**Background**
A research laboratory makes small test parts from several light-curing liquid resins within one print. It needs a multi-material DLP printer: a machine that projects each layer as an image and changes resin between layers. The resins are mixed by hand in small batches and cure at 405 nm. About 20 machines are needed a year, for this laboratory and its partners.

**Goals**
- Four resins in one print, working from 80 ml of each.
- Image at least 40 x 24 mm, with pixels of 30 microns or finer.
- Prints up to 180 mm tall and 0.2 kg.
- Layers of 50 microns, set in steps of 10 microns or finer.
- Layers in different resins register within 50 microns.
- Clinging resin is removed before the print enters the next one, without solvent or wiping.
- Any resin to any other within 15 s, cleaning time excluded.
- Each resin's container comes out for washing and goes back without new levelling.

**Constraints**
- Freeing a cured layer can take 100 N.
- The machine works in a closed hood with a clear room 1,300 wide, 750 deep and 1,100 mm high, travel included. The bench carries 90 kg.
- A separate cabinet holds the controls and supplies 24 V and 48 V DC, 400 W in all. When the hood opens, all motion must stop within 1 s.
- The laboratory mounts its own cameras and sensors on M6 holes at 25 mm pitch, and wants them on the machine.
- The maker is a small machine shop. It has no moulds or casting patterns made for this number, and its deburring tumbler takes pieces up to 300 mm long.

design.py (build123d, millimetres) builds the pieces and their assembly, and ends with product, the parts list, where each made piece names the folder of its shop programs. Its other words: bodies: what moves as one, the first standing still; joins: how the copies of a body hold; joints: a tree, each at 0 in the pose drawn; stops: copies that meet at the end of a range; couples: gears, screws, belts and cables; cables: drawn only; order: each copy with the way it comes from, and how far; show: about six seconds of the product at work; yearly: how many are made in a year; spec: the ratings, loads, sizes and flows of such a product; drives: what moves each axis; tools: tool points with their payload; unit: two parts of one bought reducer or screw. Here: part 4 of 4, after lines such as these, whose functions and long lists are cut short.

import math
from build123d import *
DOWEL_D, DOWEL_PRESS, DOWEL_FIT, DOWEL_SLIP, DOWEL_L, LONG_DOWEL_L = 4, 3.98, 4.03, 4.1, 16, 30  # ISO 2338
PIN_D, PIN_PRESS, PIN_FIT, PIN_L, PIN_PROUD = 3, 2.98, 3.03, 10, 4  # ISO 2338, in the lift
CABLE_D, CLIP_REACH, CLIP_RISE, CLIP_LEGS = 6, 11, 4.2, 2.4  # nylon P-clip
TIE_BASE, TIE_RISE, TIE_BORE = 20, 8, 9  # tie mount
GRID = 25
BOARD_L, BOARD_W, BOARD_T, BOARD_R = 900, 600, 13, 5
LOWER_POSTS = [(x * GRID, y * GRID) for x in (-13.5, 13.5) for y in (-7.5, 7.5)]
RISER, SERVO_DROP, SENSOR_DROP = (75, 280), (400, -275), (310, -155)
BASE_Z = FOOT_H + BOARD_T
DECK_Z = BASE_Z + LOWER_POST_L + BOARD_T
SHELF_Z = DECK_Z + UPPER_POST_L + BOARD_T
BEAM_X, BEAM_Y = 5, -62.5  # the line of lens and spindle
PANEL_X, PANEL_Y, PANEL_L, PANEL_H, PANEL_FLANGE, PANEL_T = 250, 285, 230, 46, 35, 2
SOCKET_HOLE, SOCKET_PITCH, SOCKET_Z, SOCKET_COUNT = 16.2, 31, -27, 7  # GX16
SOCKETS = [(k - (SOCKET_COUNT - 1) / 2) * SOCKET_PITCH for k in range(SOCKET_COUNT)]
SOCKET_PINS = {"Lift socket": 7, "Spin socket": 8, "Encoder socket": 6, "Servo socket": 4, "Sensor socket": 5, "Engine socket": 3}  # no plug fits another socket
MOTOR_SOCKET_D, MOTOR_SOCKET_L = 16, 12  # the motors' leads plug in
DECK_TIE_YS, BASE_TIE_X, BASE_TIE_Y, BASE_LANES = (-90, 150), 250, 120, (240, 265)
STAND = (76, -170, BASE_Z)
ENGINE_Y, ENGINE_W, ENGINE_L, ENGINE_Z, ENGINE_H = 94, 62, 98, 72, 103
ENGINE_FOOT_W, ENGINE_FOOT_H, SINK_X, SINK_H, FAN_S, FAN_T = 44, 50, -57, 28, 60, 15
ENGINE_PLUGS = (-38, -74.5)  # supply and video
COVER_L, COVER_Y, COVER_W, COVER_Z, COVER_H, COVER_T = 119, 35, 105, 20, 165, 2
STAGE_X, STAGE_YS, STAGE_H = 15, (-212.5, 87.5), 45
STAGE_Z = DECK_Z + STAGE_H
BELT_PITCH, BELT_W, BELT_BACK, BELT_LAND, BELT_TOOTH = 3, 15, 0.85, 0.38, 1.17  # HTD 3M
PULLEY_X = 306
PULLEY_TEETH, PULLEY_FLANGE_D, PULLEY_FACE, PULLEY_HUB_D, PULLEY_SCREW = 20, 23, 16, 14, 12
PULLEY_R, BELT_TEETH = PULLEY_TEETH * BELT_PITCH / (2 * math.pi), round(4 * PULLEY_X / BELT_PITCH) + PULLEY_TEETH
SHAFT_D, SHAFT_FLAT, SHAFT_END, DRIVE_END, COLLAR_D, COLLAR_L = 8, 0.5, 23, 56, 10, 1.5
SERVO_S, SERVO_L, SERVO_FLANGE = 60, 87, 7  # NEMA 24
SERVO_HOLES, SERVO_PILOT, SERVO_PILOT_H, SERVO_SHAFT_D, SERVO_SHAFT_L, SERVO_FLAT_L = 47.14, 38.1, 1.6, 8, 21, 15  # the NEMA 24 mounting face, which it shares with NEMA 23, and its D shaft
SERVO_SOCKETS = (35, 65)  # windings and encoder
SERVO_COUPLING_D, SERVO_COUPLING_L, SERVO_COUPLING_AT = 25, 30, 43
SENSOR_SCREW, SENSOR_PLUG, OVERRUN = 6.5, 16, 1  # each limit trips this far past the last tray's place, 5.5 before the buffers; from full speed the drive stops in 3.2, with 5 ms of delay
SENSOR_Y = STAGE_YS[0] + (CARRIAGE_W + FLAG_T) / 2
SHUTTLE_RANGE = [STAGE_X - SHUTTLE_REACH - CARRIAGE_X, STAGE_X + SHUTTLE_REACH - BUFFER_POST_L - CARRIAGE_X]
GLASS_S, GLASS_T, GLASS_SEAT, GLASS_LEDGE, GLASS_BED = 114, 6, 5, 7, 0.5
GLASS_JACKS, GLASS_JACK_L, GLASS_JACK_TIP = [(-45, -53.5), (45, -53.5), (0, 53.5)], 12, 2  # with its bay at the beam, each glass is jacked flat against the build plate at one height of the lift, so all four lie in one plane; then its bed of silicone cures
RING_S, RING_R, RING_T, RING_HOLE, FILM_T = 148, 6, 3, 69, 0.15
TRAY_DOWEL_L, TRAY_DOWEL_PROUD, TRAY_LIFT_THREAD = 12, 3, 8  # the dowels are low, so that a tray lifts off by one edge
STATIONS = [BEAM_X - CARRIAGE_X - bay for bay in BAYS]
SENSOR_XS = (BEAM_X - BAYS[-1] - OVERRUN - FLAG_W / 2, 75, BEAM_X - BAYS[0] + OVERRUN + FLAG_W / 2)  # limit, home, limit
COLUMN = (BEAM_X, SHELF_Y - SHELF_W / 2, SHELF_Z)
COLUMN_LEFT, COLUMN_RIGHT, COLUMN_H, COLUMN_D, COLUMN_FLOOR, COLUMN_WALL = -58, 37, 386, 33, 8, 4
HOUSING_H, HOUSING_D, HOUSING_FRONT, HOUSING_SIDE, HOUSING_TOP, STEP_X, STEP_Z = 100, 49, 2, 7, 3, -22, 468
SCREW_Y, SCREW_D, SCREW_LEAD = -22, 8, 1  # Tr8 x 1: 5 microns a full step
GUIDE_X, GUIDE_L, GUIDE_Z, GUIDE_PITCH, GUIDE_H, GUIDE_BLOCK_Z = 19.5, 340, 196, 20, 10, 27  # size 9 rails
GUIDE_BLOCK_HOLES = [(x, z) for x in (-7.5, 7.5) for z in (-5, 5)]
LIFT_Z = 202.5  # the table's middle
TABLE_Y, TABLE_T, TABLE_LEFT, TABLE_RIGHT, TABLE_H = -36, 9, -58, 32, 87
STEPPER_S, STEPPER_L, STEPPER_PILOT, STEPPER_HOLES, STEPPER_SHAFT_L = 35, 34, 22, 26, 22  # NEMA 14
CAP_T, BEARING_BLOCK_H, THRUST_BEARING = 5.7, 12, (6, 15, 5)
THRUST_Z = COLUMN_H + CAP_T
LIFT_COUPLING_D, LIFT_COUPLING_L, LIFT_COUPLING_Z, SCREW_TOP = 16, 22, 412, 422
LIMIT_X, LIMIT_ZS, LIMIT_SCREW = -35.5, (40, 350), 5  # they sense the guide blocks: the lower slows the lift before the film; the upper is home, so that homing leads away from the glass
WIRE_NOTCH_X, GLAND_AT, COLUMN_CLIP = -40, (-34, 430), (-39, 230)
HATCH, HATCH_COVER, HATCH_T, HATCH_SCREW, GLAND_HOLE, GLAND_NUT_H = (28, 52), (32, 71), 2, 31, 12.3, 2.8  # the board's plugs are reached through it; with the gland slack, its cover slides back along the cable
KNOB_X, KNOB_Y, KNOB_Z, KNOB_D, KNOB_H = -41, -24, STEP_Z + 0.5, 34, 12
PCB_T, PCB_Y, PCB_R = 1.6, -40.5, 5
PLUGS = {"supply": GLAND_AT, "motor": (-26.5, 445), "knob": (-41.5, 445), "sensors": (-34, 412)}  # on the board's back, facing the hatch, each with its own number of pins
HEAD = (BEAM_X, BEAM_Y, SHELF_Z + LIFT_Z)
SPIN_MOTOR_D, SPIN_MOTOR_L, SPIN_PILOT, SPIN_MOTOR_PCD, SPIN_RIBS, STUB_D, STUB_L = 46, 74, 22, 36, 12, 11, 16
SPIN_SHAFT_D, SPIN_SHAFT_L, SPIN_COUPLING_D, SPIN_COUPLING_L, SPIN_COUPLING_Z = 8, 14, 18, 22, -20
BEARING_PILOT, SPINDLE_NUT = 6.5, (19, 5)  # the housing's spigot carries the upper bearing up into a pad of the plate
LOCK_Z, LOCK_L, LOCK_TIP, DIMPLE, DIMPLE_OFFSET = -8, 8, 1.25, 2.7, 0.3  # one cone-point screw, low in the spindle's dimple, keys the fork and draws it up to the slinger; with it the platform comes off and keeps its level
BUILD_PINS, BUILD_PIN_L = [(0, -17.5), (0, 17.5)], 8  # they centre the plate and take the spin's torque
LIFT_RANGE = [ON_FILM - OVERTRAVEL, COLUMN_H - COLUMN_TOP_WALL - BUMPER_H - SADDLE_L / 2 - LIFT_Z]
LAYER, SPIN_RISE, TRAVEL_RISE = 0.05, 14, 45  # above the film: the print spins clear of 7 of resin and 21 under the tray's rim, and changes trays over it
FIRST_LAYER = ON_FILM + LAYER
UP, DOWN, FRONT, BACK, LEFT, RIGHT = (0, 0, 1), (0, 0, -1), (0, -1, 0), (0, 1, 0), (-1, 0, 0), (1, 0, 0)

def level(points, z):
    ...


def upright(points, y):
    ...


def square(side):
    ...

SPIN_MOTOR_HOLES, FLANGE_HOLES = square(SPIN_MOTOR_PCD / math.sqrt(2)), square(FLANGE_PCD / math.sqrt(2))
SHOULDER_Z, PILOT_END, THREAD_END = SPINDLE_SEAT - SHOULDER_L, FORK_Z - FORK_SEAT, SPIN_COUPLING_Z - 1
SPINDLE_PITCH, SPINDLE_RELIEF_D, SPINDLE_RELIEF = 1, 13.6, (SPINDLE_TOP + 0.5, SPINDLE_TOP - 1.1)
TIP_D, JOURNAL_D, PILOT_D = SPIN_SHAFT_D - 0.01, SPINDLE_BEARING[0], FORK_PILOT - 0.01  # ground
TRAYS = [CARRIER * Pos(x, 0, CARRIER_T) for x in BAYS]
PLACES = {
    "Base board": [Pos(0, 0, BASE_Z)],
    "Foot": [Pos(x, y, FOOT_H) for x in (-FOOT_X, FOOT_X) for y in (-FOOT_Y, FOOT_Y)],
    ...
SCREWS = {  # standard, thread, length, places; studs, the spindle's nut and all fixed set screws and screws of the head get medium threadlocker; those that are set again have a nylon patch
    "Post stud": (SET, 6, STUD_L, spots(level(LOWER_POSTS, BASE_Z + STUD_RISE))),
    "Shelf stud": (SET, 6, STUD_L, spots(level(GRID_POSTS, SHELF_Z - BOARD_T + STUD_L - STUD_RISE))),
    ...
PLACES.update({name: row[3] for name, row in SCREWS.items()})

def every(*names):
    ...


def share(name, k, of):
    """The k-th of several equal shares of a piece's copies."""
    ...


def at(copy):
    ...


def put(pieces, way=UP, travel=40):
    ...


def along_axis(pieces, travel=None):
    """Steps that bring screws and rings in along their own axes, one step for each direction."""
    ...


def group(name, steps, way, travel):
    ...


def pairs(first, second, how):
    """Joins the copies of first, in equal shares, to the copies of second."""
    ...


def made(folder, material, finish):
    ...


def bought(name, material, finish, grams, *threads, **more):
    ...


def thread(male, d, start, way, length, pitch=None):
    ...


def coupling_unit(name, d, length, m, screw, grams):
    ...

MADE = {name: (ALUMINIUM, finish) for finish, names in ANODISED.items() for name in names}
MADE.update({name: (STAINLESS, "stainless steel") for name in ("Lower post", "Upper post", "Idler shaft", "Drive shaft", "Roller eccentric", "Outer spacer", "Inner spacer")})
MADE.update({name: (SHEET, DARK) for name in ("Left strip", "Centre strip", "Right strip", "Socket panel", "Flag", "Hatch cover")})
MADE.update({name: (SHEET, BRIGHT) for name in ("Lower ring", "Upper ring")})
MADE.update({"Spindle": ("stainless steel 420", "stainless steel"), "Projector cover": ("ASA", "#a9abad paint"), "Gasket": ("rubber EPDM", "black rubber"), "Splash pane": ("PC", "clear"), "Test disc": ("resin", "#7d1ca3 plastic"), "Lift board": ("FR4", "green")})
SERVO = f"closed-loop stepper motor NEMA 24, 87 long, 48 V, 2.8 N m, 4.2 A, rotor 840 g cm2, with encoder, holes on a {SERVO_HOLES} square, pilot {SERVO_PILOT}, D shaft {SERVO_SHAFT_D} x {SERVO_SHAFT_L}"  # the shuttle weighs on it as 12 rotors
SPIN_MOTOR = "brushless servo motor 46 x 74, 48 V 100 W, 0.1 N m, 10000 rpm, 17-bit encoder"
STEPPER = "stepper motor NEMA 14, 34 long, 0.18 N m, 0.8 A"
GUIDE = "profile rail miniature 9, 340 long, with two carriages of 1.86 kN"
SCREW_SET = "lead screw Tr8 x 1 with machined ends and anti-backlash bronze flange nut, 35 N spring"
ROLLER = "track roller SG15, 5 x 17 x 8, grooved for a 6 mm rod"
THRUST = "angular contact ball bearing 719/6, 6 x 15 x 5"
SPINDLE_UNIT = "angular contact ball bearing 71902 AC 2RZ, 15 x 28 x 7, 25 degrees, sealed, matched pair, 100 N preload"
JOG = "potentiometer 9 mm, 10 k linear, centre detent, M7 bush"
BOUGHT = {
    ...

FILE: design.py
    "Belt": bought(f"timing belt round-tooth 3 mm, 15 wide, open, {BELT_TEETH * BELT_PITCH} long", "rubber", "black rubber", 45, flexible=True),
    "Servo coupling": coupling_unit(f"flexible shaft coupling 25 x 30, bores {SHAFT_D} and {SERVO_SHAFT_D}", SERVO_COUPLING_D, SERVO_COUPLING_L, 4, 6, 32),
    "Lift coupling": coupling_unit("flexible shaft coupling 16 x 22, bores 5 and 5", LIFT_COUPLING_D, LIFT_COUPLING_L, 3, 4, 10),
    "Spin coupling": coupling_unit("flexible shaft coupling 18 x 22, bores 8 and 8", SPIN_COUPLING_D, SPIN_COUPLING_L, 4, 4.5, 11),
    "Servo": bought(SERVO, "aluminium, steel and copper", "#c39a6e paint", 880),
    "Servo rotor": bought(SERVO, "steel", "steel", 500),
    "Slot sensor": bought("slotted optical sensor, 5 mm gap, 24 V 15 mA, NPN, with plug", "PBT", "black plastic", 3),
    "Roller hub": bought(ROLLER, "bearing steel", "steel", 2.3),
    "Roller": bought(ROLLER, "bearing steel", "steel", 7),
    **{name: {"bought": f"ISO2338 {DOWEL_D}x{DOWEL_L}"} for name in ("Wing dowel", "Column dowel")},
    **{name: {"bought": f"ISO2338 {DOWEL_D}x{LONG_DOWEL_L}"} for name in ("Pad dowel", "Clamp dowel")},
    **{name: {"bought": f"ISO2338 {PIN_D}x{PIN_L}"} for name in ("Table dowel", "Head dowel")},
    "Tray dowel": {"bought": f"ISO2338 {DOWEL_D}x{TRAY_DOWEL_L}"},
    "Glass": bought(f"borosilicate window {GLASS_S} x {GLASS_S} x {GLASS_T} +-0.2, polished flat to 0.01", "glass", "clear", 173),
    "Glass jack": bought(f"brass-tipped set screw M3 x {GLASS_JACK_L}, with nylon patch", "stainless steel", "stainless steel", 0.6, thread(True, 3, (0, 0, 0), DOWN, GLASS_JACK_L - 1)),
    "Film": bought(f"FEP release film {RING_S} x {RING_S} x {FILM_T}, punched", "FEP", "clear", 7, flexible=True),
    "Guide rail": bought(GUIDE, "stainless steel", "stainless steel", 129),
    "Guide block": bought(GUIDE, "stainless steel", "stainless steel", 16, *[thread(False, 3, p, BACK, 3) for p in upright(GUIDE_BLOCK_HOLES, -GUIDE_H)]),
    "Limit sensor": bought("inductive proximity sensor 8 x 8 x 20, senses 2.5 mm sideways, 24 V 10 mA, NPN", "PBT", "black plastic", 4),
    "Lead screw": bought(SCREW_SET, "stainless steel", "stainless steel", 130, thread(True, 6, (0, 0, THRUST_Z + 2 * THRUST_BEARING[2] - 0.5), UP, 8.5)),
    "Lead nut": bought(SCREW_SET, "bronze", "bronze", 22),
    "Tail bearing": {"bought": "BEARING 685"},
    "Tail bearing inner ring": {"bought": "BEARING 685"},
    "Thrust bearing": bought(THRUST, "bearing steel", "steel", 2.8),
    "Thrust bearing inner ring": bought(THRUST, "bearing steel", "steel", 1.2),
    "Thrust nut": {"bought": "ISO7040 M6"},
    "Stepper": bought(STEPPER, "steel and copper", "black paint", 125, *[thread(False, 3, p, UP, 4) for p in level(square(STEPPER_HOLES), 0)]),
    "Stepper rotor": bought(STEPPER, "steel", "steel", 45),
    "Gland": {"bought": "GLAND M12"},
    "Gland nut": bought(f"hex lock nut M12x1.5, 15 across flats, {GLAND_NUT_H} high", "brass, nickel plated", "nickel", 2, thread(False, 12, (0, 0, 0), UP, GLAND_NUT_H, 1.5)),
    "Light pipe": bought("light pipe 3 x 5, with press-fit ribs", "PC", "clear", 0.05),
    "Key": bought("tactile switch 6 x 6 with round cap, 24 V 50 mA", "PA", "white plastic", 0.4),
    "Potentiometer": bought(JOG, "zinc and PBT", "zinc", 3, thread(True, 7, (0, 0, 0), UP, 6.5, 0.75)),
    "Potentiometer shaft": bought(JOG, "aluminium", "aluminium", 1.2),
    "Potentiometer nut": bought("panel nut M7 x 0.75", "steel", "zinc steel", 0.7, thread(False, 7, (0, 0, 0), UP, 2, 0.75)),
    "Cable clip": bought("nylon P-clip 6 mm, 10 wide, M5, black", "PA6", "black plastic", 0.6),
    "Spin motor": bought(SPIN_MOTOR, "aluminium, steel and copper", "#6b6b69 anodised aluminium", 330, *[thread(False, 3, p, UP, 6) for p in level(SPIN_MOTOR_HOLES, 0)]),
    "Spin rotor": bought(SPIN_MOTOR, "steel", "steel", 140),
    "Spindle bearing": bought(SPINDLE_UNIT, "bearing steel", "steel", 10),
    "Spindle bearing inner ring": bought(SPINDLE_UNIT, "bearing steel", "steel", 6),
    "Spindle nut": bought(f"thin hexagon nut M{JOURNAL_D} x {SPINDLE_PITCH}, {SPINDLE_NUT[0]} across flats, {SPINDLE_NUT[1]} high", "steel", "blackened steel", 5, thread(False, JOURNAL_D, (0, 0, 0), UP, SPINDLE_NUT[1], SPINDLE_PITCH)),
    "Fork set screw": bought(f"cone-point set screw ISO 4027 M5 x {LOCK_L}, with nylon patch", "steel", "blackened steel", 0.9, thread(True, 5, (0, 0, 0), DOWN, LOCK_L - (5 - LOCK_TIP) / 2)),
    "Plate dowel": {"bought": f"ISO2338 {PIN_D}x{BUILD_PIN_L}"},
    **{name: {"bought": f"{standard} M{m}x{length}"} for name, (standard, m, length, places) in SCREWS.items()},
}
PIECES = {name: made(name.lower().replace(" ", "_"), *MADE[name]) if name in MADE else BOUGHT[name] for name in PLACES}
PIECES["Spindle"]["threads"] = [thread(True, JOURNAL_D, (0, 0, SPINDLE_RELIEF[0]), UP, THREAD_END - SPINDLE_RELIEF[0], SPINDLE_PITCH)]

SHAFTS = ["Idler shaft-1", "Drive shaft-1", "Idler shaft-2", "Idler shaft-3"]
AXLE_NAMES = ["front idler", "drive pulley", "rear left idler", "rear right idler"]
AXLE_BODIES = {name: [SHAFTS[k]] + [copy for piece in ("Pulley", "Pulley screw", "Pulley bearing inner ring", "Shim", "Circlip") for copy in share(piece, k, 4)] for k, name in enumerate(AXLE_NAMES)}
AXLE_BODIES["drive pulley"] += every("Servo coupling", "Servo coupling screw", "Servo rotor")
ROLLER_BODIES = {copy.lower().replace("-", " "): [copy] for copy in every("Roller")}
BODIES = {
    "frame": every("Base board"),
    "shuttle": every("Front cheek", "Rear cheek", "Roller hub", "Roller eccentric", "Roller screw", "Carriage plate", "Cheek screw", "Belt clamp", "Belt jaw", "Jaw screw", "Clamp dowel", "Clamp screw", "Tension screw", "Flag", "Flag screw",
                     "Wing dowel", "Carrier", "Wing screw", "Glass jack", "Glass", "Tray dowel", "Tray frame", "Corner block", "Corner screw", "Splash pane", "Lower ring", "Film", "Upper ring", "Film screw", "Gasket", "Ring screw", "Tray screw", "Test disc"),
    "head": every("Guide block", "Saddle", "Saddle screw", "Lead nut", "Lead nut screw", "Table dowel", "Lift table", "Table screw", "Head back", "Head dowel", "Head screw", "Head side", "Side screw", "Motor plate", "Bearing plate", "Plate screw",
                  "Spin motor", "Spin motor screw", "Spindle housing", "Flange screw", "Spindle bearing", "Outer spacer") + ["Cable clip-1", "Clip screw-1"],
    "spindle": every("Spindle", "Spindle bearing inner ring", "Inner spacer", "Spindle nut", "Spin coupling", "Spin coupling screw", "Spin rotor", "Slinger", "Fork", "Fork set screw", "Levelling bracket", "Levelling washer", "Levelling screw",
                     "Plate dowel", "Build plate", "Build plate screw"),
    "lift screw": every("Lead screw", "Tail bearing inner ring", "Thrust bearing inner ring", "Thrust nut", "Lift coupling", "Lift coupling screw", "Stepper rotor"),
    "knob": every("Knob", "Knob screw", "Potentiometer shaft"),
    **AXLE_BODIES,
    **ROLLER_BODIES,
}


def hinge(name, on, copy, axis, **more):
    return {"name": name, "type": "hinge", "on": on, "moves": name, "at": at(copy), "axis": list(axis), **more}


def end_block_steps(k):
    """The front bearing is pressed onto the bare shaft, up to its collar, and goes into the block by its flange. The rear one is pressed by both rings, with an anvil under the shaft, so no ball takes the force."""
    front, rear = (list(rings) for rings in zip(share("Pulley bearing", k, 4), share("Pulley bearing inner ring", k, 4)))
    return [put(share("End block", k, 4)), put(share("Pulley", k, 4), (RIGHT, LEFT)[k % 2], 45), *group(f"axle {k + 1}", [put([SHAFTS[k]]), put(front, BACK, 55)], FRONT, 55),
            put(rear, BACK, 15), put(share("Shim", k, 4), BACK, 10), put(share("Circlip", k, 4), BACK, 10), *along_axis(share("Pulley screw", k, 4)),
            *(along_axis(share("Buffer post", k // 2, 2), 15) if k % 2 else []), *along_axis(share("Buffer", k, 4), 15)]

def stage_steps(k):
    """The belt is threaded, clamped and tensioned in the open trough, before the carriage covers it; the rollers are preloaded before the shelf covers the rear ones."""
    sides = (FRONT, BACK) if k else (BACK, FRONT)
    steps = [put(share("Rail", k, 2)), *[put([copy], way, 15) for copy, way in zip(share("Guide rod", k, 2), sides)]]
    for block, way in ((2 * k, LEFT), (2 * k + 1, RIGHT)):
        steps += group(f"end {block + 1}", end_block_steps(block), way, 30) + along_axis(share("End block screw", block, 4)) + along_axis(share("End cap", block, 4), 15) + along_axis(share("End cap screw", block, 4))
    clamps = [put(share("Belt clamp", k, 2)), *along_axis(share("Clamp dowel", k, 2), 45)]
    steps += [put(share("Belt jaw", k, 2)), {"put": share("Belt", k, 2), "in_place": "threaded"}, *group(f"clamps {k + 1}", clamps, UP, 30), *along_axis(share("Jaw screw", k, 2)), *along_axis(share("Tension screw", k, 2))]
    for cheek, name, way, seated in zip((2 * k, 2 * k + 1), ("Rear cheek", "Front cheek"), sides, ([], [put(share("Roller eccentric", k, 2))])):
        rollers = [put(list(unit), DOWN, 15) for unit in zip(share("Roller hub", cheek, 4), share("Roller", cheek, 4))]
        steps += group(f"cheek {cheek + 1}", [put(share(name, k, 2)), *seated, *rollers, *along_axis(share("Roller screw", cheek, 4))], way, 30)
    return steps + [put(share("Carriage plate", k, 2)), *along_axis(share("Cheek screw", k, 2)), *along_axis(share("Clamp screw", k, 2))]


def tray_steps(k):
    rings = [put(share("Upper ring", k, 4)), put(share("Film", k, 4), DOWN, 15), put(share("Lower ring", k, 4), DOWN, 15), *along_axis(share("Film screw", k, 4))]
    frame = [put(share("Tray frame", k, 4)), put(share("Corner block", k, 4)), *along_axis(share("Corner screw", k, 4)), put(share("Splash pane", k, 4)), put(share("Gasket", k, 4), DOWN, 15)]
    return group(f"tray {k + 1}", frame + group(f"rings {k + 1}", rings, DOWN, 15) + along_axis(share("Ring screw", k, 4)), UP, 60)


PROJECTOR = [put("Projector plate"), put("Focus jack", DOWN, 25), put("Light engine", LEFT), *along_axis("Engine screw"), put("Engine board", FRONT), *along_axis("Driver screw"), put("Engine fan", DOWN), *along_axis("Fan screw")]
LIFT_DRIVE = [put(every("Lead screw", "Lead nut")), put("Saddle", DOWN, 250), *along_axis("Lead nut screw"), put("Bearing cap", UP, 50),
              *[put([f"Thrust bearing-{k}", f"Thrust bearing inner ring-{k}"]) for k in (1, 2)], put("Bearing block"), *along_axis("Bearing cap screw"), put("Thrust nut"), put("Lift coupling"),
              *group("tail", [put("Tail block"), put(every("Tail bearing", "Tail bearing inner ring"), UP, 15)], DOWN, 25)]
HOUSING_STEPS = [put("Housing"), put("Light pipe", FRONT, 15), *group("board", [put("Lift board"), put("Key", FRONT, 15)], BACK, 60), *along_axis("Board screw"),
                 {"put": every("Potentiometer", "Potentiometer shaft"), "path": [[0, 0, -15], [0, 40, 0]]}, put("Potentiometer nut", UP, 20), put("Knob", UP, 20), *along_axis("Knob screw")]
COLUMN_STEPS = [put("Column base"), *[put(share("Guide rail", k, 2) + share("Guide block", k, 2), FRONT) for k in (0, 1)], *along_axis("Guide screw"), put("Limit sensor", FRONT), *along_axis("Limit screw"),
                put("Bumper", FRONT), *group("lift drive", LIFT_DRIVE, FRONT, 50), *along_axis("Bearing block screw"), *along_axis("Tail screw"), *along_axis("Saddle screw"),
                *group("lift motor", [put("Motor block"), put(every("Stepper", "Stepper rotor")), *along_axis("Stepper screw")], UP, 60), *along_axis("Motor block screw"), *along_axis("Lift coupling screw"),
                put(every("Left strip", "Centre strip", "Right strip"), FRONT), *along_axis("Strip screw"), put("Table dowel", FRONT, 15), put("Lift table", FRONT), *along_axis("Table screw"),
                *group("housing", HOUSING_STEPS, FRONT, 60), *along_axis("Housing screw"),
                *group("hatch", [put("Hatch cover"), put("Gland", BACK, 15), put("Gland nut", FRONT, 15)], BACK, 30), *along_axis("Hatch screw")]  # the leads are plugged in before the hatch is shut
SPINDLE_STEPS = [put("Spindle housing"), put(["Spindle bearing-1", "Spindle bearing inner ring-1"]), put("Outer spacer"), put("Inner spacer"), put(["Spindle bearing-2", "Spindle bearing inner ring-2"]), put("Spindle", DOWN, 60), put("Spindle nut"),
                 put("Bearing plate"), *along_axis("Flange screw"), put("Spin coupling"), put("Slinger", DOWN)]
PLATFORM_STEPS = [put("Levelling bracket"), put("Plate dowel", DOWN, 15), put("Build plate", DOWN, 15), *along_axis("Build plate screw"), put("Fork"), *along_axis("Levelling washer", 15), *along_axis("Levelling screw")]
ORDER = [
    put("Base board"), put("Foot", DOWN, 10), *along_axis("Post stud"), put("Lower post"), put("Base tie mount"),
    put("Angle bracket"), *along_axis("Stand washer", 15), *along_axis("Stand screw"), *group("projector", PROJECTOR, LEFT, 60), *along_axis("Focus washer", 15), *along_axis("Focus screw"),
    *group("cover", [put("Projector cover"), put("Cover insert", RIGHT, 10)], LEFT, 130), *along_axis("Cover screw"), put("Lens"),
    *group("deck", [put("Deck board"), put("Grommet", UP, 10), put("Deck tie mount", DOWN, 20),
                    *group("panel", [put("Socket panel"), put(every(*SOCKET_PINS, "Video socket"), FRONT), put("Socket nut", BACK, 20)], DOWN, 30), *along_axis("Panel screw")], UP, 120), *along_axis("Deck screw"),
    *group("pads", [put("Rail pad"), put("Pad dowel")], UP, 20), *group("front stage", stage_steps(0), UP, 60), *group("rear stage", stage_steps(1), UP, 60), *along_axis("Rail screw"),
    put("Slot sensor", RIGHT), *along_axis("Sensor screw"), put("Flag", UP, 80), *along_axis("Flag screw"),
    put("Motor adaptor", FRONT), *along_axis("Adaptor screw"), put("Servo coupling", FRONT, 60), put(every("Servo", "Servo rotor"), FRONT), *along_axis("Servo screw"), *along_axis("Servo coupling screw"),
    put("Wing dowel"), *group("carrier", [put("Carrier"), put("Glass jack", DOWN, 20), put("Glass"), put("Tray dowel")], UP, 120), *along_axis("Wing screw"),
    *[step for k in range(len(TRAYS)) for step in tray_steps(k)], *along_axis("Tray screw"), put("Test disc"),
    *group("shelf", [put("Shelf board"), *along_axis("Shelf stud"), put("Upper post", DOWN), *along_axis("Shelf screw")], UP, 60), *along_axis("Post screw"),
    put("Column foot"), *along_axis("Foot washer", 15), *along_axis("Foot screw"), put("Column dowel", FRONT, 20), *group("column", COLUMN_STEPS, FRONT, 60), *along_axis("Column screw"),
    *group("head frame", [put("Head back"), put("Head dowel", BACK, 15), put("Head side", FRONT), *along_axis("Side screw")], FRONT, 40), *along_axis("Head screw"), *along_axis("Cable clip", 15), *along_axis("Clip screw"),
    *group("spindle unit", SPINDLE_STEPS, FRONT, 80), *along_axis(share("Plate screw", 1, 2)),
    *group("spin drive", [put("Motor plate"), put(every("Spin motor", "Spin rotor")), *along_axis("Spin motor screw")], UP, 50), *along_axis(share("Plate screw", 0, 2)), *along_axis("Spin coupling screw"),
    *group("platform", PLATFORM_STEPS, DOWN, 30), *along_axis("Fork set screw", 20),
]


def run(d, body, corners, origin=(0, 0, 0)):
    """A cable's points and directions along corners, each bent to a little over three diameters."""
    corners = [Vector(origin) + Vector(c) for c in corners]
    ways = [(b - a).normalized() for a, b in zip(corners, corners[1:])]
    points = [(corners[0], ways[0])]
    for corner, before, after in zip(corners[1:], ways, ways[1:]):
        reach = 3.1 * d * math.tan(math.radians(before.get_angle(after)) / 2)
        points += [(corner - before * reach, before), (corner + after * reach, after)]
    points.append((corners[-1], ways[-1]))
    return [[body, [round(v, 1) for v in p], [round(v, 3) for v in way]] for p, way in points]


def cable(d, *runs):
    return {"d": d, "finish": "black rubber", "through": [point for part in runs for point in run(d, *part)]}


def to_socket(k, z, shift=0):
    """The last corners of a cable that comes from the front at height z."""
    x, y, pins = PANEL_X + SOCKETS[k] + shift, PANEL_Y - PANEL_T - 7.5, DECK_Z - BOARD_T + SOCKET_Z
    return ([(x, y - 85, z), (x, y - 40, pins)] if z != pins else [(x, y - 85, z)]) + [(x, y, pins)]


def on_column(corners):
    return [tuple(a + b for a, b in zip(COLUMN, c)) for c in corners]


def to_plug(name, *corners, shift=0):
    x, z = PLUGS[name][0] + shift, PLUGS[name][1]
    return ("frame", [*corners, (x, corners[-1][1], z), (x, PCB_Y, z)], COLUMN)


UNDER_DECK, SOCKET_LEVEL = DECK_Z - BOARD_T - TIE_RISE, DECK_Z - BOARD_T + SOCKET_Z
SERVO_SIDE, CLIP_Y, CLIP_Z = STAGE_X + PULLEY_X + SERVO_S / 2 + MOTOR_SOCKET_L, TABLE_Y - TABLE_T - CLIP_RISE, LIFT_Z + 1.5 * GRID - CLIP_REACH
DRIVER_Y, DRIVER_Z = STAND[1] + ENGINE_Y - ENGINE_W / 2 - 10.6, BASE_Z + ENGINE_Z + 4
LOOP_X, LOOP_Y, LOOP_Z, FIXED_X = COLUMN_RIGHT + 15, 12, 310, COLUMN_CLIP[0] - CLIP_REACH  # the high-flex spin cable arches behind the column, bent to a radius of 8.5 diameters, with length for the lift's whole travel
SPIN_LANE = 160


def sensor_lead(k):
    x, lane, z, drop, shift = SENSOR_XS[k] + SENSOR_PLUG, SENSOR_DROP[1] + 3 - 3 * k, DECK_Z + 1.5, SENSOR_DROP[0] + 3 - 3 * k, 3 - 3 * k
    along = [(x + 22, lane, z), (SENSOR_XS[2], lane, z)] if k < 2 else []
    over = [(SENSOR_XS[2] + 40, lane, z + 3.5), (drop, lane, z + 3.5), (drop, lane, UNDER_DECK), (PANEL_X + SOCKETS[4] + shift, DECK_TIE_YS[0] - 20, UNDER_DECK)]
    return cable(2, ("frame", [(x, SENSOR_Y, z), (x + 8, SENSOR_Y, z), *along, *over, *to_socket(4, UNDER_DECK, shift)]))


def servo_lead(d, plug, dx, dy, k):
    x, hole, y, z = SERVO_DROP[0] + dx, SERVO_DROP[1] + dy, at("Servo-1")[1] - SERVO_SOCKETS[plug], STAGE_Z
    return cable(d, ("frame", [(SERVO_SIDE, y, z), (x, y, z), (x, hole, z), (x, hole, UNDER_DECK), (PANEL_X + SOCKETS[k], hole, UNDER_DECK), *to_socket(k, UNDER_DECK)]))


def projector_lead(d, k, dx, dy):
    """Along the base, and up behind the right rear post."""
    x, floor, under_rim = STAND[0] + ENGINE_PLUGS[k], BASE_Z + TIE_RISE, BASE_Z + COVER_Z - d / 2 - 1
    (u, v), lane, last = (LOWER_POSTS[-1][0] + dx, LOWER_POSTS[-1][1] + dy), BASE_LANES[k], to_socket(5 + k, SOCKET_LEVEL)[-1]
    across_base = [(x, DRIVER_Y, DRIVER_Z), (x, DRIVER_Y, under_rim), (x, -15, under_rim), (x, 40, floor), (x, lane, floor), (u, lane, floor), (u, v, floor), (u, v, SOCKET_LEVEL)]
    return cable(d, ("frame", across_base + ([(last[0], last[1] - 25, SOCKET_LEVEL)] if u != last[0] else []) + [last]))


def down_riser(dx, lane, low, k):
    x, y, last = RISER[0] + dx, RISER[1], to_socket(k, SOCKET_LEVEL)[-1]
    return [(x, y, SHELF_Z + 28), (x, y, low), (x, lane, low), (last[0], lane, low), (last[0], last[1] - 40, SOCKET_LEVEL), last]


CABLES = [
    servo_lead(6, 0, -3, 3, 3),
    servo_lead(5, 1, 3, -3, 2),
    *[sensor_lead(k) for k in range(3)],
    projector_lead(5, 0, 0, 15.2),
    projector_lead(4, 1, 5.5, 13.7),
    cable(1.5, ("frame", [(SINK_X, ENGINE_Y - FAN_S / 2, ENGINE_Z - SINK_H - 8), (SINK_X, ENGINE_Y - ENGINE_W / 2 - 6.8, ENGINE_Z - SINK_H - 8), (SINK_X, ENGINE_Y - ENGINE_W / 2 - 6.8, ENGINE_Z + 4)], STAND)),
    cable(1.5, ("frame", [(-30, ENGINE_Y - ENGINE_W / 2 - 6, ENGINE_Z + 30), (-30, ENGINE_Y - ENGINE_W / 2, ENGINE_Z + 30)], STAND)),
    cable(6, ("frame", on_column([(GLAND_AT[0], PCB_Y, GLAND_AT[1]), (GLAND_AT[0], 44, GLAND_AT[1]), (-5, 42, 390), (-5, 42, 28)]) + down_riser(4, SPIN_LANE + 30, SOCKET_LEVEL, 0))),
    cable(6, ("head", [(0, BEAM_Y - COLUMN[1] + SPIN_MOTOR_D / 2 + MOTOR_SOCKET_L, CLIP_Z), (0, CLIP_Y, CLIP_Z), (LOOP_X, CLIP_Y, CLIP_Z), (LOOP_X, LOOP_Y, CLIP_Z), (LOOP_X, LOOP_Y, LOOP_Z)], COLUMN),
          ("frame", on_column([(FIXED_X, CLIP_RISE, LOOP_Z), (FIXED_X, CLIP_RISE, 210), (-22, 42, 165), (-22, 42, 40)]) + down_riser(-4, SPIN_LANE, SOCKET_LEVEL - 10, 1))),
    # The stepper's and the sensors' leads each lie in a loop beside the hatch: their plugs reach out through it, and the housing can be drawn 60 off with them plugged in.
    cable(2.5, to_plug("motor", (-STEPPER_S / 2, -11, 456), (-27, -11, 456), (-24, -11, 400), (-24, -27, 400))),
    cable(2, to_plug("knob", (PLUGS["knob"][0], KNOB_Y, STEP_Z - HOUSING_TOP - 7))),
    cable(2, to_plug("sensors", (LIMIT_X, -12, LIMIT_ZS[0] + 10), (LIMIT_X, -12, 60), (-44, -12, 80), (-44, -12, 340), (-42, -24, 368), (-42, -24, 390), (-48.5, -24, 402), (-48.5, -24, 436), (-48.5, -11, 436), (-48.5, -11, 423), shift=-3)),
    cable(2, to_plug("sensors", (LIMIT_X, -12, LIMIT_ZS[1] + 10), (LIMIT_X, -12, 363), (-38.5, -21, 371), (-38.5, -21, 390), (-45.5, -21, 402), (-45.5, -21, 436), (-45.5, -8, 436), (-45.5, -8, 422), shift=3)),
]

product = {
    "name": "Multi-material DLP resin printer",
    "yearly": 20,
    "pieces": PIECES,
    "bodies": BODIES,
    "joins": [
        *pairs("Foot", "Base board", "glue"), *pairs("Base tie mount", "Base board", "glue"), *pairs("Deck tie mount", "Deck board", "glue"),  # self-adhesive
        *pairs("Grommet", "Deck board", "snap"),
        *pairs("Cover insert", "Projector cover", "press"),  # melted in
        *pairs("Guide rod", "Rail", "glue"), *pairs("Pad dowel", "Rail pad", "press"), *pairs("Clamp dowel", "Belt clamp", "press"), *pairs("Pulley bearing", "End block", "press"),
        *[[ring, shaft, "press"] for k, shaft in enumerate(SHAFTS) for ring in share("Pulley bearing inner ring", k, 4)],  # a push fit, between collar and circlip
        *[[dowel, "Carriage plate-1", "press"] for dowel in every("Wing dowel")],
        *pairs("Tray dowel", "Carrier", "press"), *pairs("Glass", "Carrier", "glue"), ["Test disc-1", "Film-1", "rests"],
        *pairs("Splash pane", "Tray frame", "glue"),  # neutral silicone, and to the corner blocks
        *pairs("Bumper", "Column base", "glue"), *pairs("Column dowel", "Column foot", "press"), *pairs("Table dowel", "Saddle", "press"), *pairs("Head dowel", "Head back", "press"), *pairs("Plate dowel", "Levelling bracket", "press"),
        *pairs("Slinger", "Spindle", "glue"),  # retaining compound: it stays on when the platform comes off
        ["Tail bearing inner ring-1", "Lead screw-1", "press"], *pairs("Light pipe", "Housing", "press"), *pairs("Key", "Lift board", "solder"),
    ],
    "joints": [
        {"name": "shuttle", "type": "slide", "on": "frame", "moves": "shuttle", "at": at("Front cheek-1"), "axis": list(RIGHT), "range": SHUTTLE_RANGE},
        {"name": "lift", "type": "slide", "on": "frame", "moves": "head", "at": at("Lead nut-1"), "axis": list(UP), "range": LIFT_RANGE},
        {"name": "spin", "type": "hinge", "on": "head", "moves": "spindle", "at": list(HEAD), "axis": list(UP)},
        hinge("lift screw", "frame", "Lead nut-1", UP),
        hinge("knob", "frame", "Knob-1", UP, range=[-150, 150], holds_by=["Potentiometer shaft-1", "Potentiometer-1"]),
        *[hinge(name, "frame", shaft, BACK) for name, shaft in zip(AXLE_NAMES, SHAFTS)],
        *[hinge(name, "shuttle", roller, UP) for name, (roller,) in ROLLER_BODIES.items()],
    ],
    "stops": [
        {"joint": "shuttle", "at": SHUTTLE_RANGE[0], "between": ["Belt clamp-2", "Buffer-1"]},
        {"joint": "shuttle", "at": SHUTTLE_RANGE[1], "between": ["Belt clamp-1", "Buffer-2"]},
        {"joint": "lift", "at": LIFT_RANGE[0], "between": ["Saddle-1", "Tail block-1"]},
        {"joint": "lift", "at": LIFT_RANGE[1], "between": ["Saddle-1", "Bumper-1"]},
    ],
    "couples": [
        {"follows": "lift screw", "drive": "lift", "ratio": -360 / SCREW_LEAD, "between": ["Lead screw-1", "Lead nut-1"], "unit": True},
        {"follows": "drive pulley", "drive": "shuttle", "ratio": 360 / (PULLEY_TEETH * BELT_PITCH), "between": ["Pulley-2", "Belt jaw-1"], "belt": "Belt-1"},
        {"follows": "front idler", "drive": "drive pulley", "ratio": 1, "between": ["Pulley-1", "Pulley-2"], "belt": "Belt-1"},
        {"follows": "rear right idler", "drive": "shuttle", "ratio": 360 / (PULLEY_TEETH * BELT_PITCH), "between": ["Pulley-4", "Belt jaw-4"], "belt": "Belt-2"},
        {"follows": "rear left idler", "drive": "rear right idler", "ratio": 1, "between": ["Pulley-3", "Pulley-4"], "belt": "Belt-2"},
        *[{"follows": name, "drive": "shuttle", "between": [roller, f"Guide rod-{k // 2 + 1}"], "friction": True} for k, (name, (roller,)) in enumerate(ROLLER_BODIES.items())],
    ],
    "drives": [
        {"joint": "shuttle", "by": ["Servo-1", "Servo rotor-1"], "rated": 60, "peak": 110, "speed": 200, "brake": False},  # its drive is limited to 1.6 A, 1.05 N m, for the belt's and the buffers' sake
        {"joint": "lift", "by": ["Stepper-1", "Stepper rotor-1"], "rated": 100, "peak": 190, "speed": 10, "brake": False},
        {"joint": "spin", "by": ["Spin motor-1", "Spin rotor-1"], "rated": 0.1, "peak": 0.2, "speed": 60000, "brake": False},  # 6000 rpm with the full payload at any height: the spindle's first whirl is then above 9000; 10000 rpm only with prints to 100 tall; a lopsided print gets a printed counterweight
    ],
    "tools": [{"on": "Build plate-1", "at": at("Build plate-1"), "payload_kg": 0.2}],
    # The cabinet (fused mains inlet, earthed supplies, a fuse for each rail, controller, servo drives, safety relay and stop button) is left out, and its leads plug into the sockets, counted from the left
    # 24 V, 0.1 A, never switched, and RS-485: socket 1 to the lift board's controller, which reads both lift sensors, two jog keys, the knob and an accelerometer. When that senses unbalance, the spin is braked.
    # 24 V, 1 A, through the safety relay: another core of socket 1 to the board's TMC2226 alone, which drives the stepper with 0.76 A, and with about half of that at rest. A third core takes the top key's contact to the safety relay.
    # 48 V, 5 A peak, from the spin servo drive: socket 2, with three phases, earth, and the encoder's 5 V, 0.2 A and data pair in one cable.
    # 48 V, limited to 1.6 A a phase, from the shuttle's drive: socket 4, with both windings, and the screen on its shell. Its encoder takes 5 V, 0.2 A, and answers through socket 3.
    # 24 V, 0.1 A: socket 5 to the three slot sensors, whose outputs go to the controller's home and limit inputs. The lift goes below the trays' rims only with the shuttle at a station.
    # 24 V, 2.5 A, and trigger: socket 6 to the light engine's driver, which feeds LED, micromirror chip and the 12 V fan. Video comes through socket 7.
    # The stop button, in series with the door switch of the laboratory's hood, drops the safety relay. It cuts the 24 V of socket 6 at once, and all three axes brake: the spin stands within 0.7 s.
    # After 1 s the relay cuts the 48 V and the lift motor's 24 V, and its contactor shorts the spin motor's phases. No axis has a holding brake: the lift's screw locks itself.
    # The lift's controller stays on and keeps its count; when the motor's rail returns, it steps the driver back to the same phase before it enables it, so nothing is homed again.
    # Set-up, by a key switch on the cabinet: with the hood open, spin, shuttle and LED stay cut, and the lift's motor has its 24 V only while the top key is held; it jogs at 2 mm/s and half current, 95 N.
    "cables": CABLES,
    "order": ORDER,
    "show": [
        {"move": {"shuttle": STATIONS[1], "lift": FIRST_LAYER}, "seconds": 1.1},
        {"light": True, "seconds": 0.4},
        {"move": {"lift": FIRST_LAYER + SPIN_RISE}, "seconds": 0.3},
        {"move": {"spin": 1080}, "seconds": 1.2},
        {"move": {"lift": FIRST_LAYER + TRAVEL_RISE}, "seconds": 0.4},
        {"move": {"shuttle": STATIONS[3]}, "seconds": 1.6},
        {"move": {"lift": FIRST_LAYER + LAYER}, "seconds": 0.5},
        {"move": {"lift": 60}, "seconds": 1},
    ],
    "spec": {"grams": 73000, "volts": 48, "watts": 400, "loads": [{"on": "Build plate-1", "newtons": 100, "way": list(DOWN)}]},
}
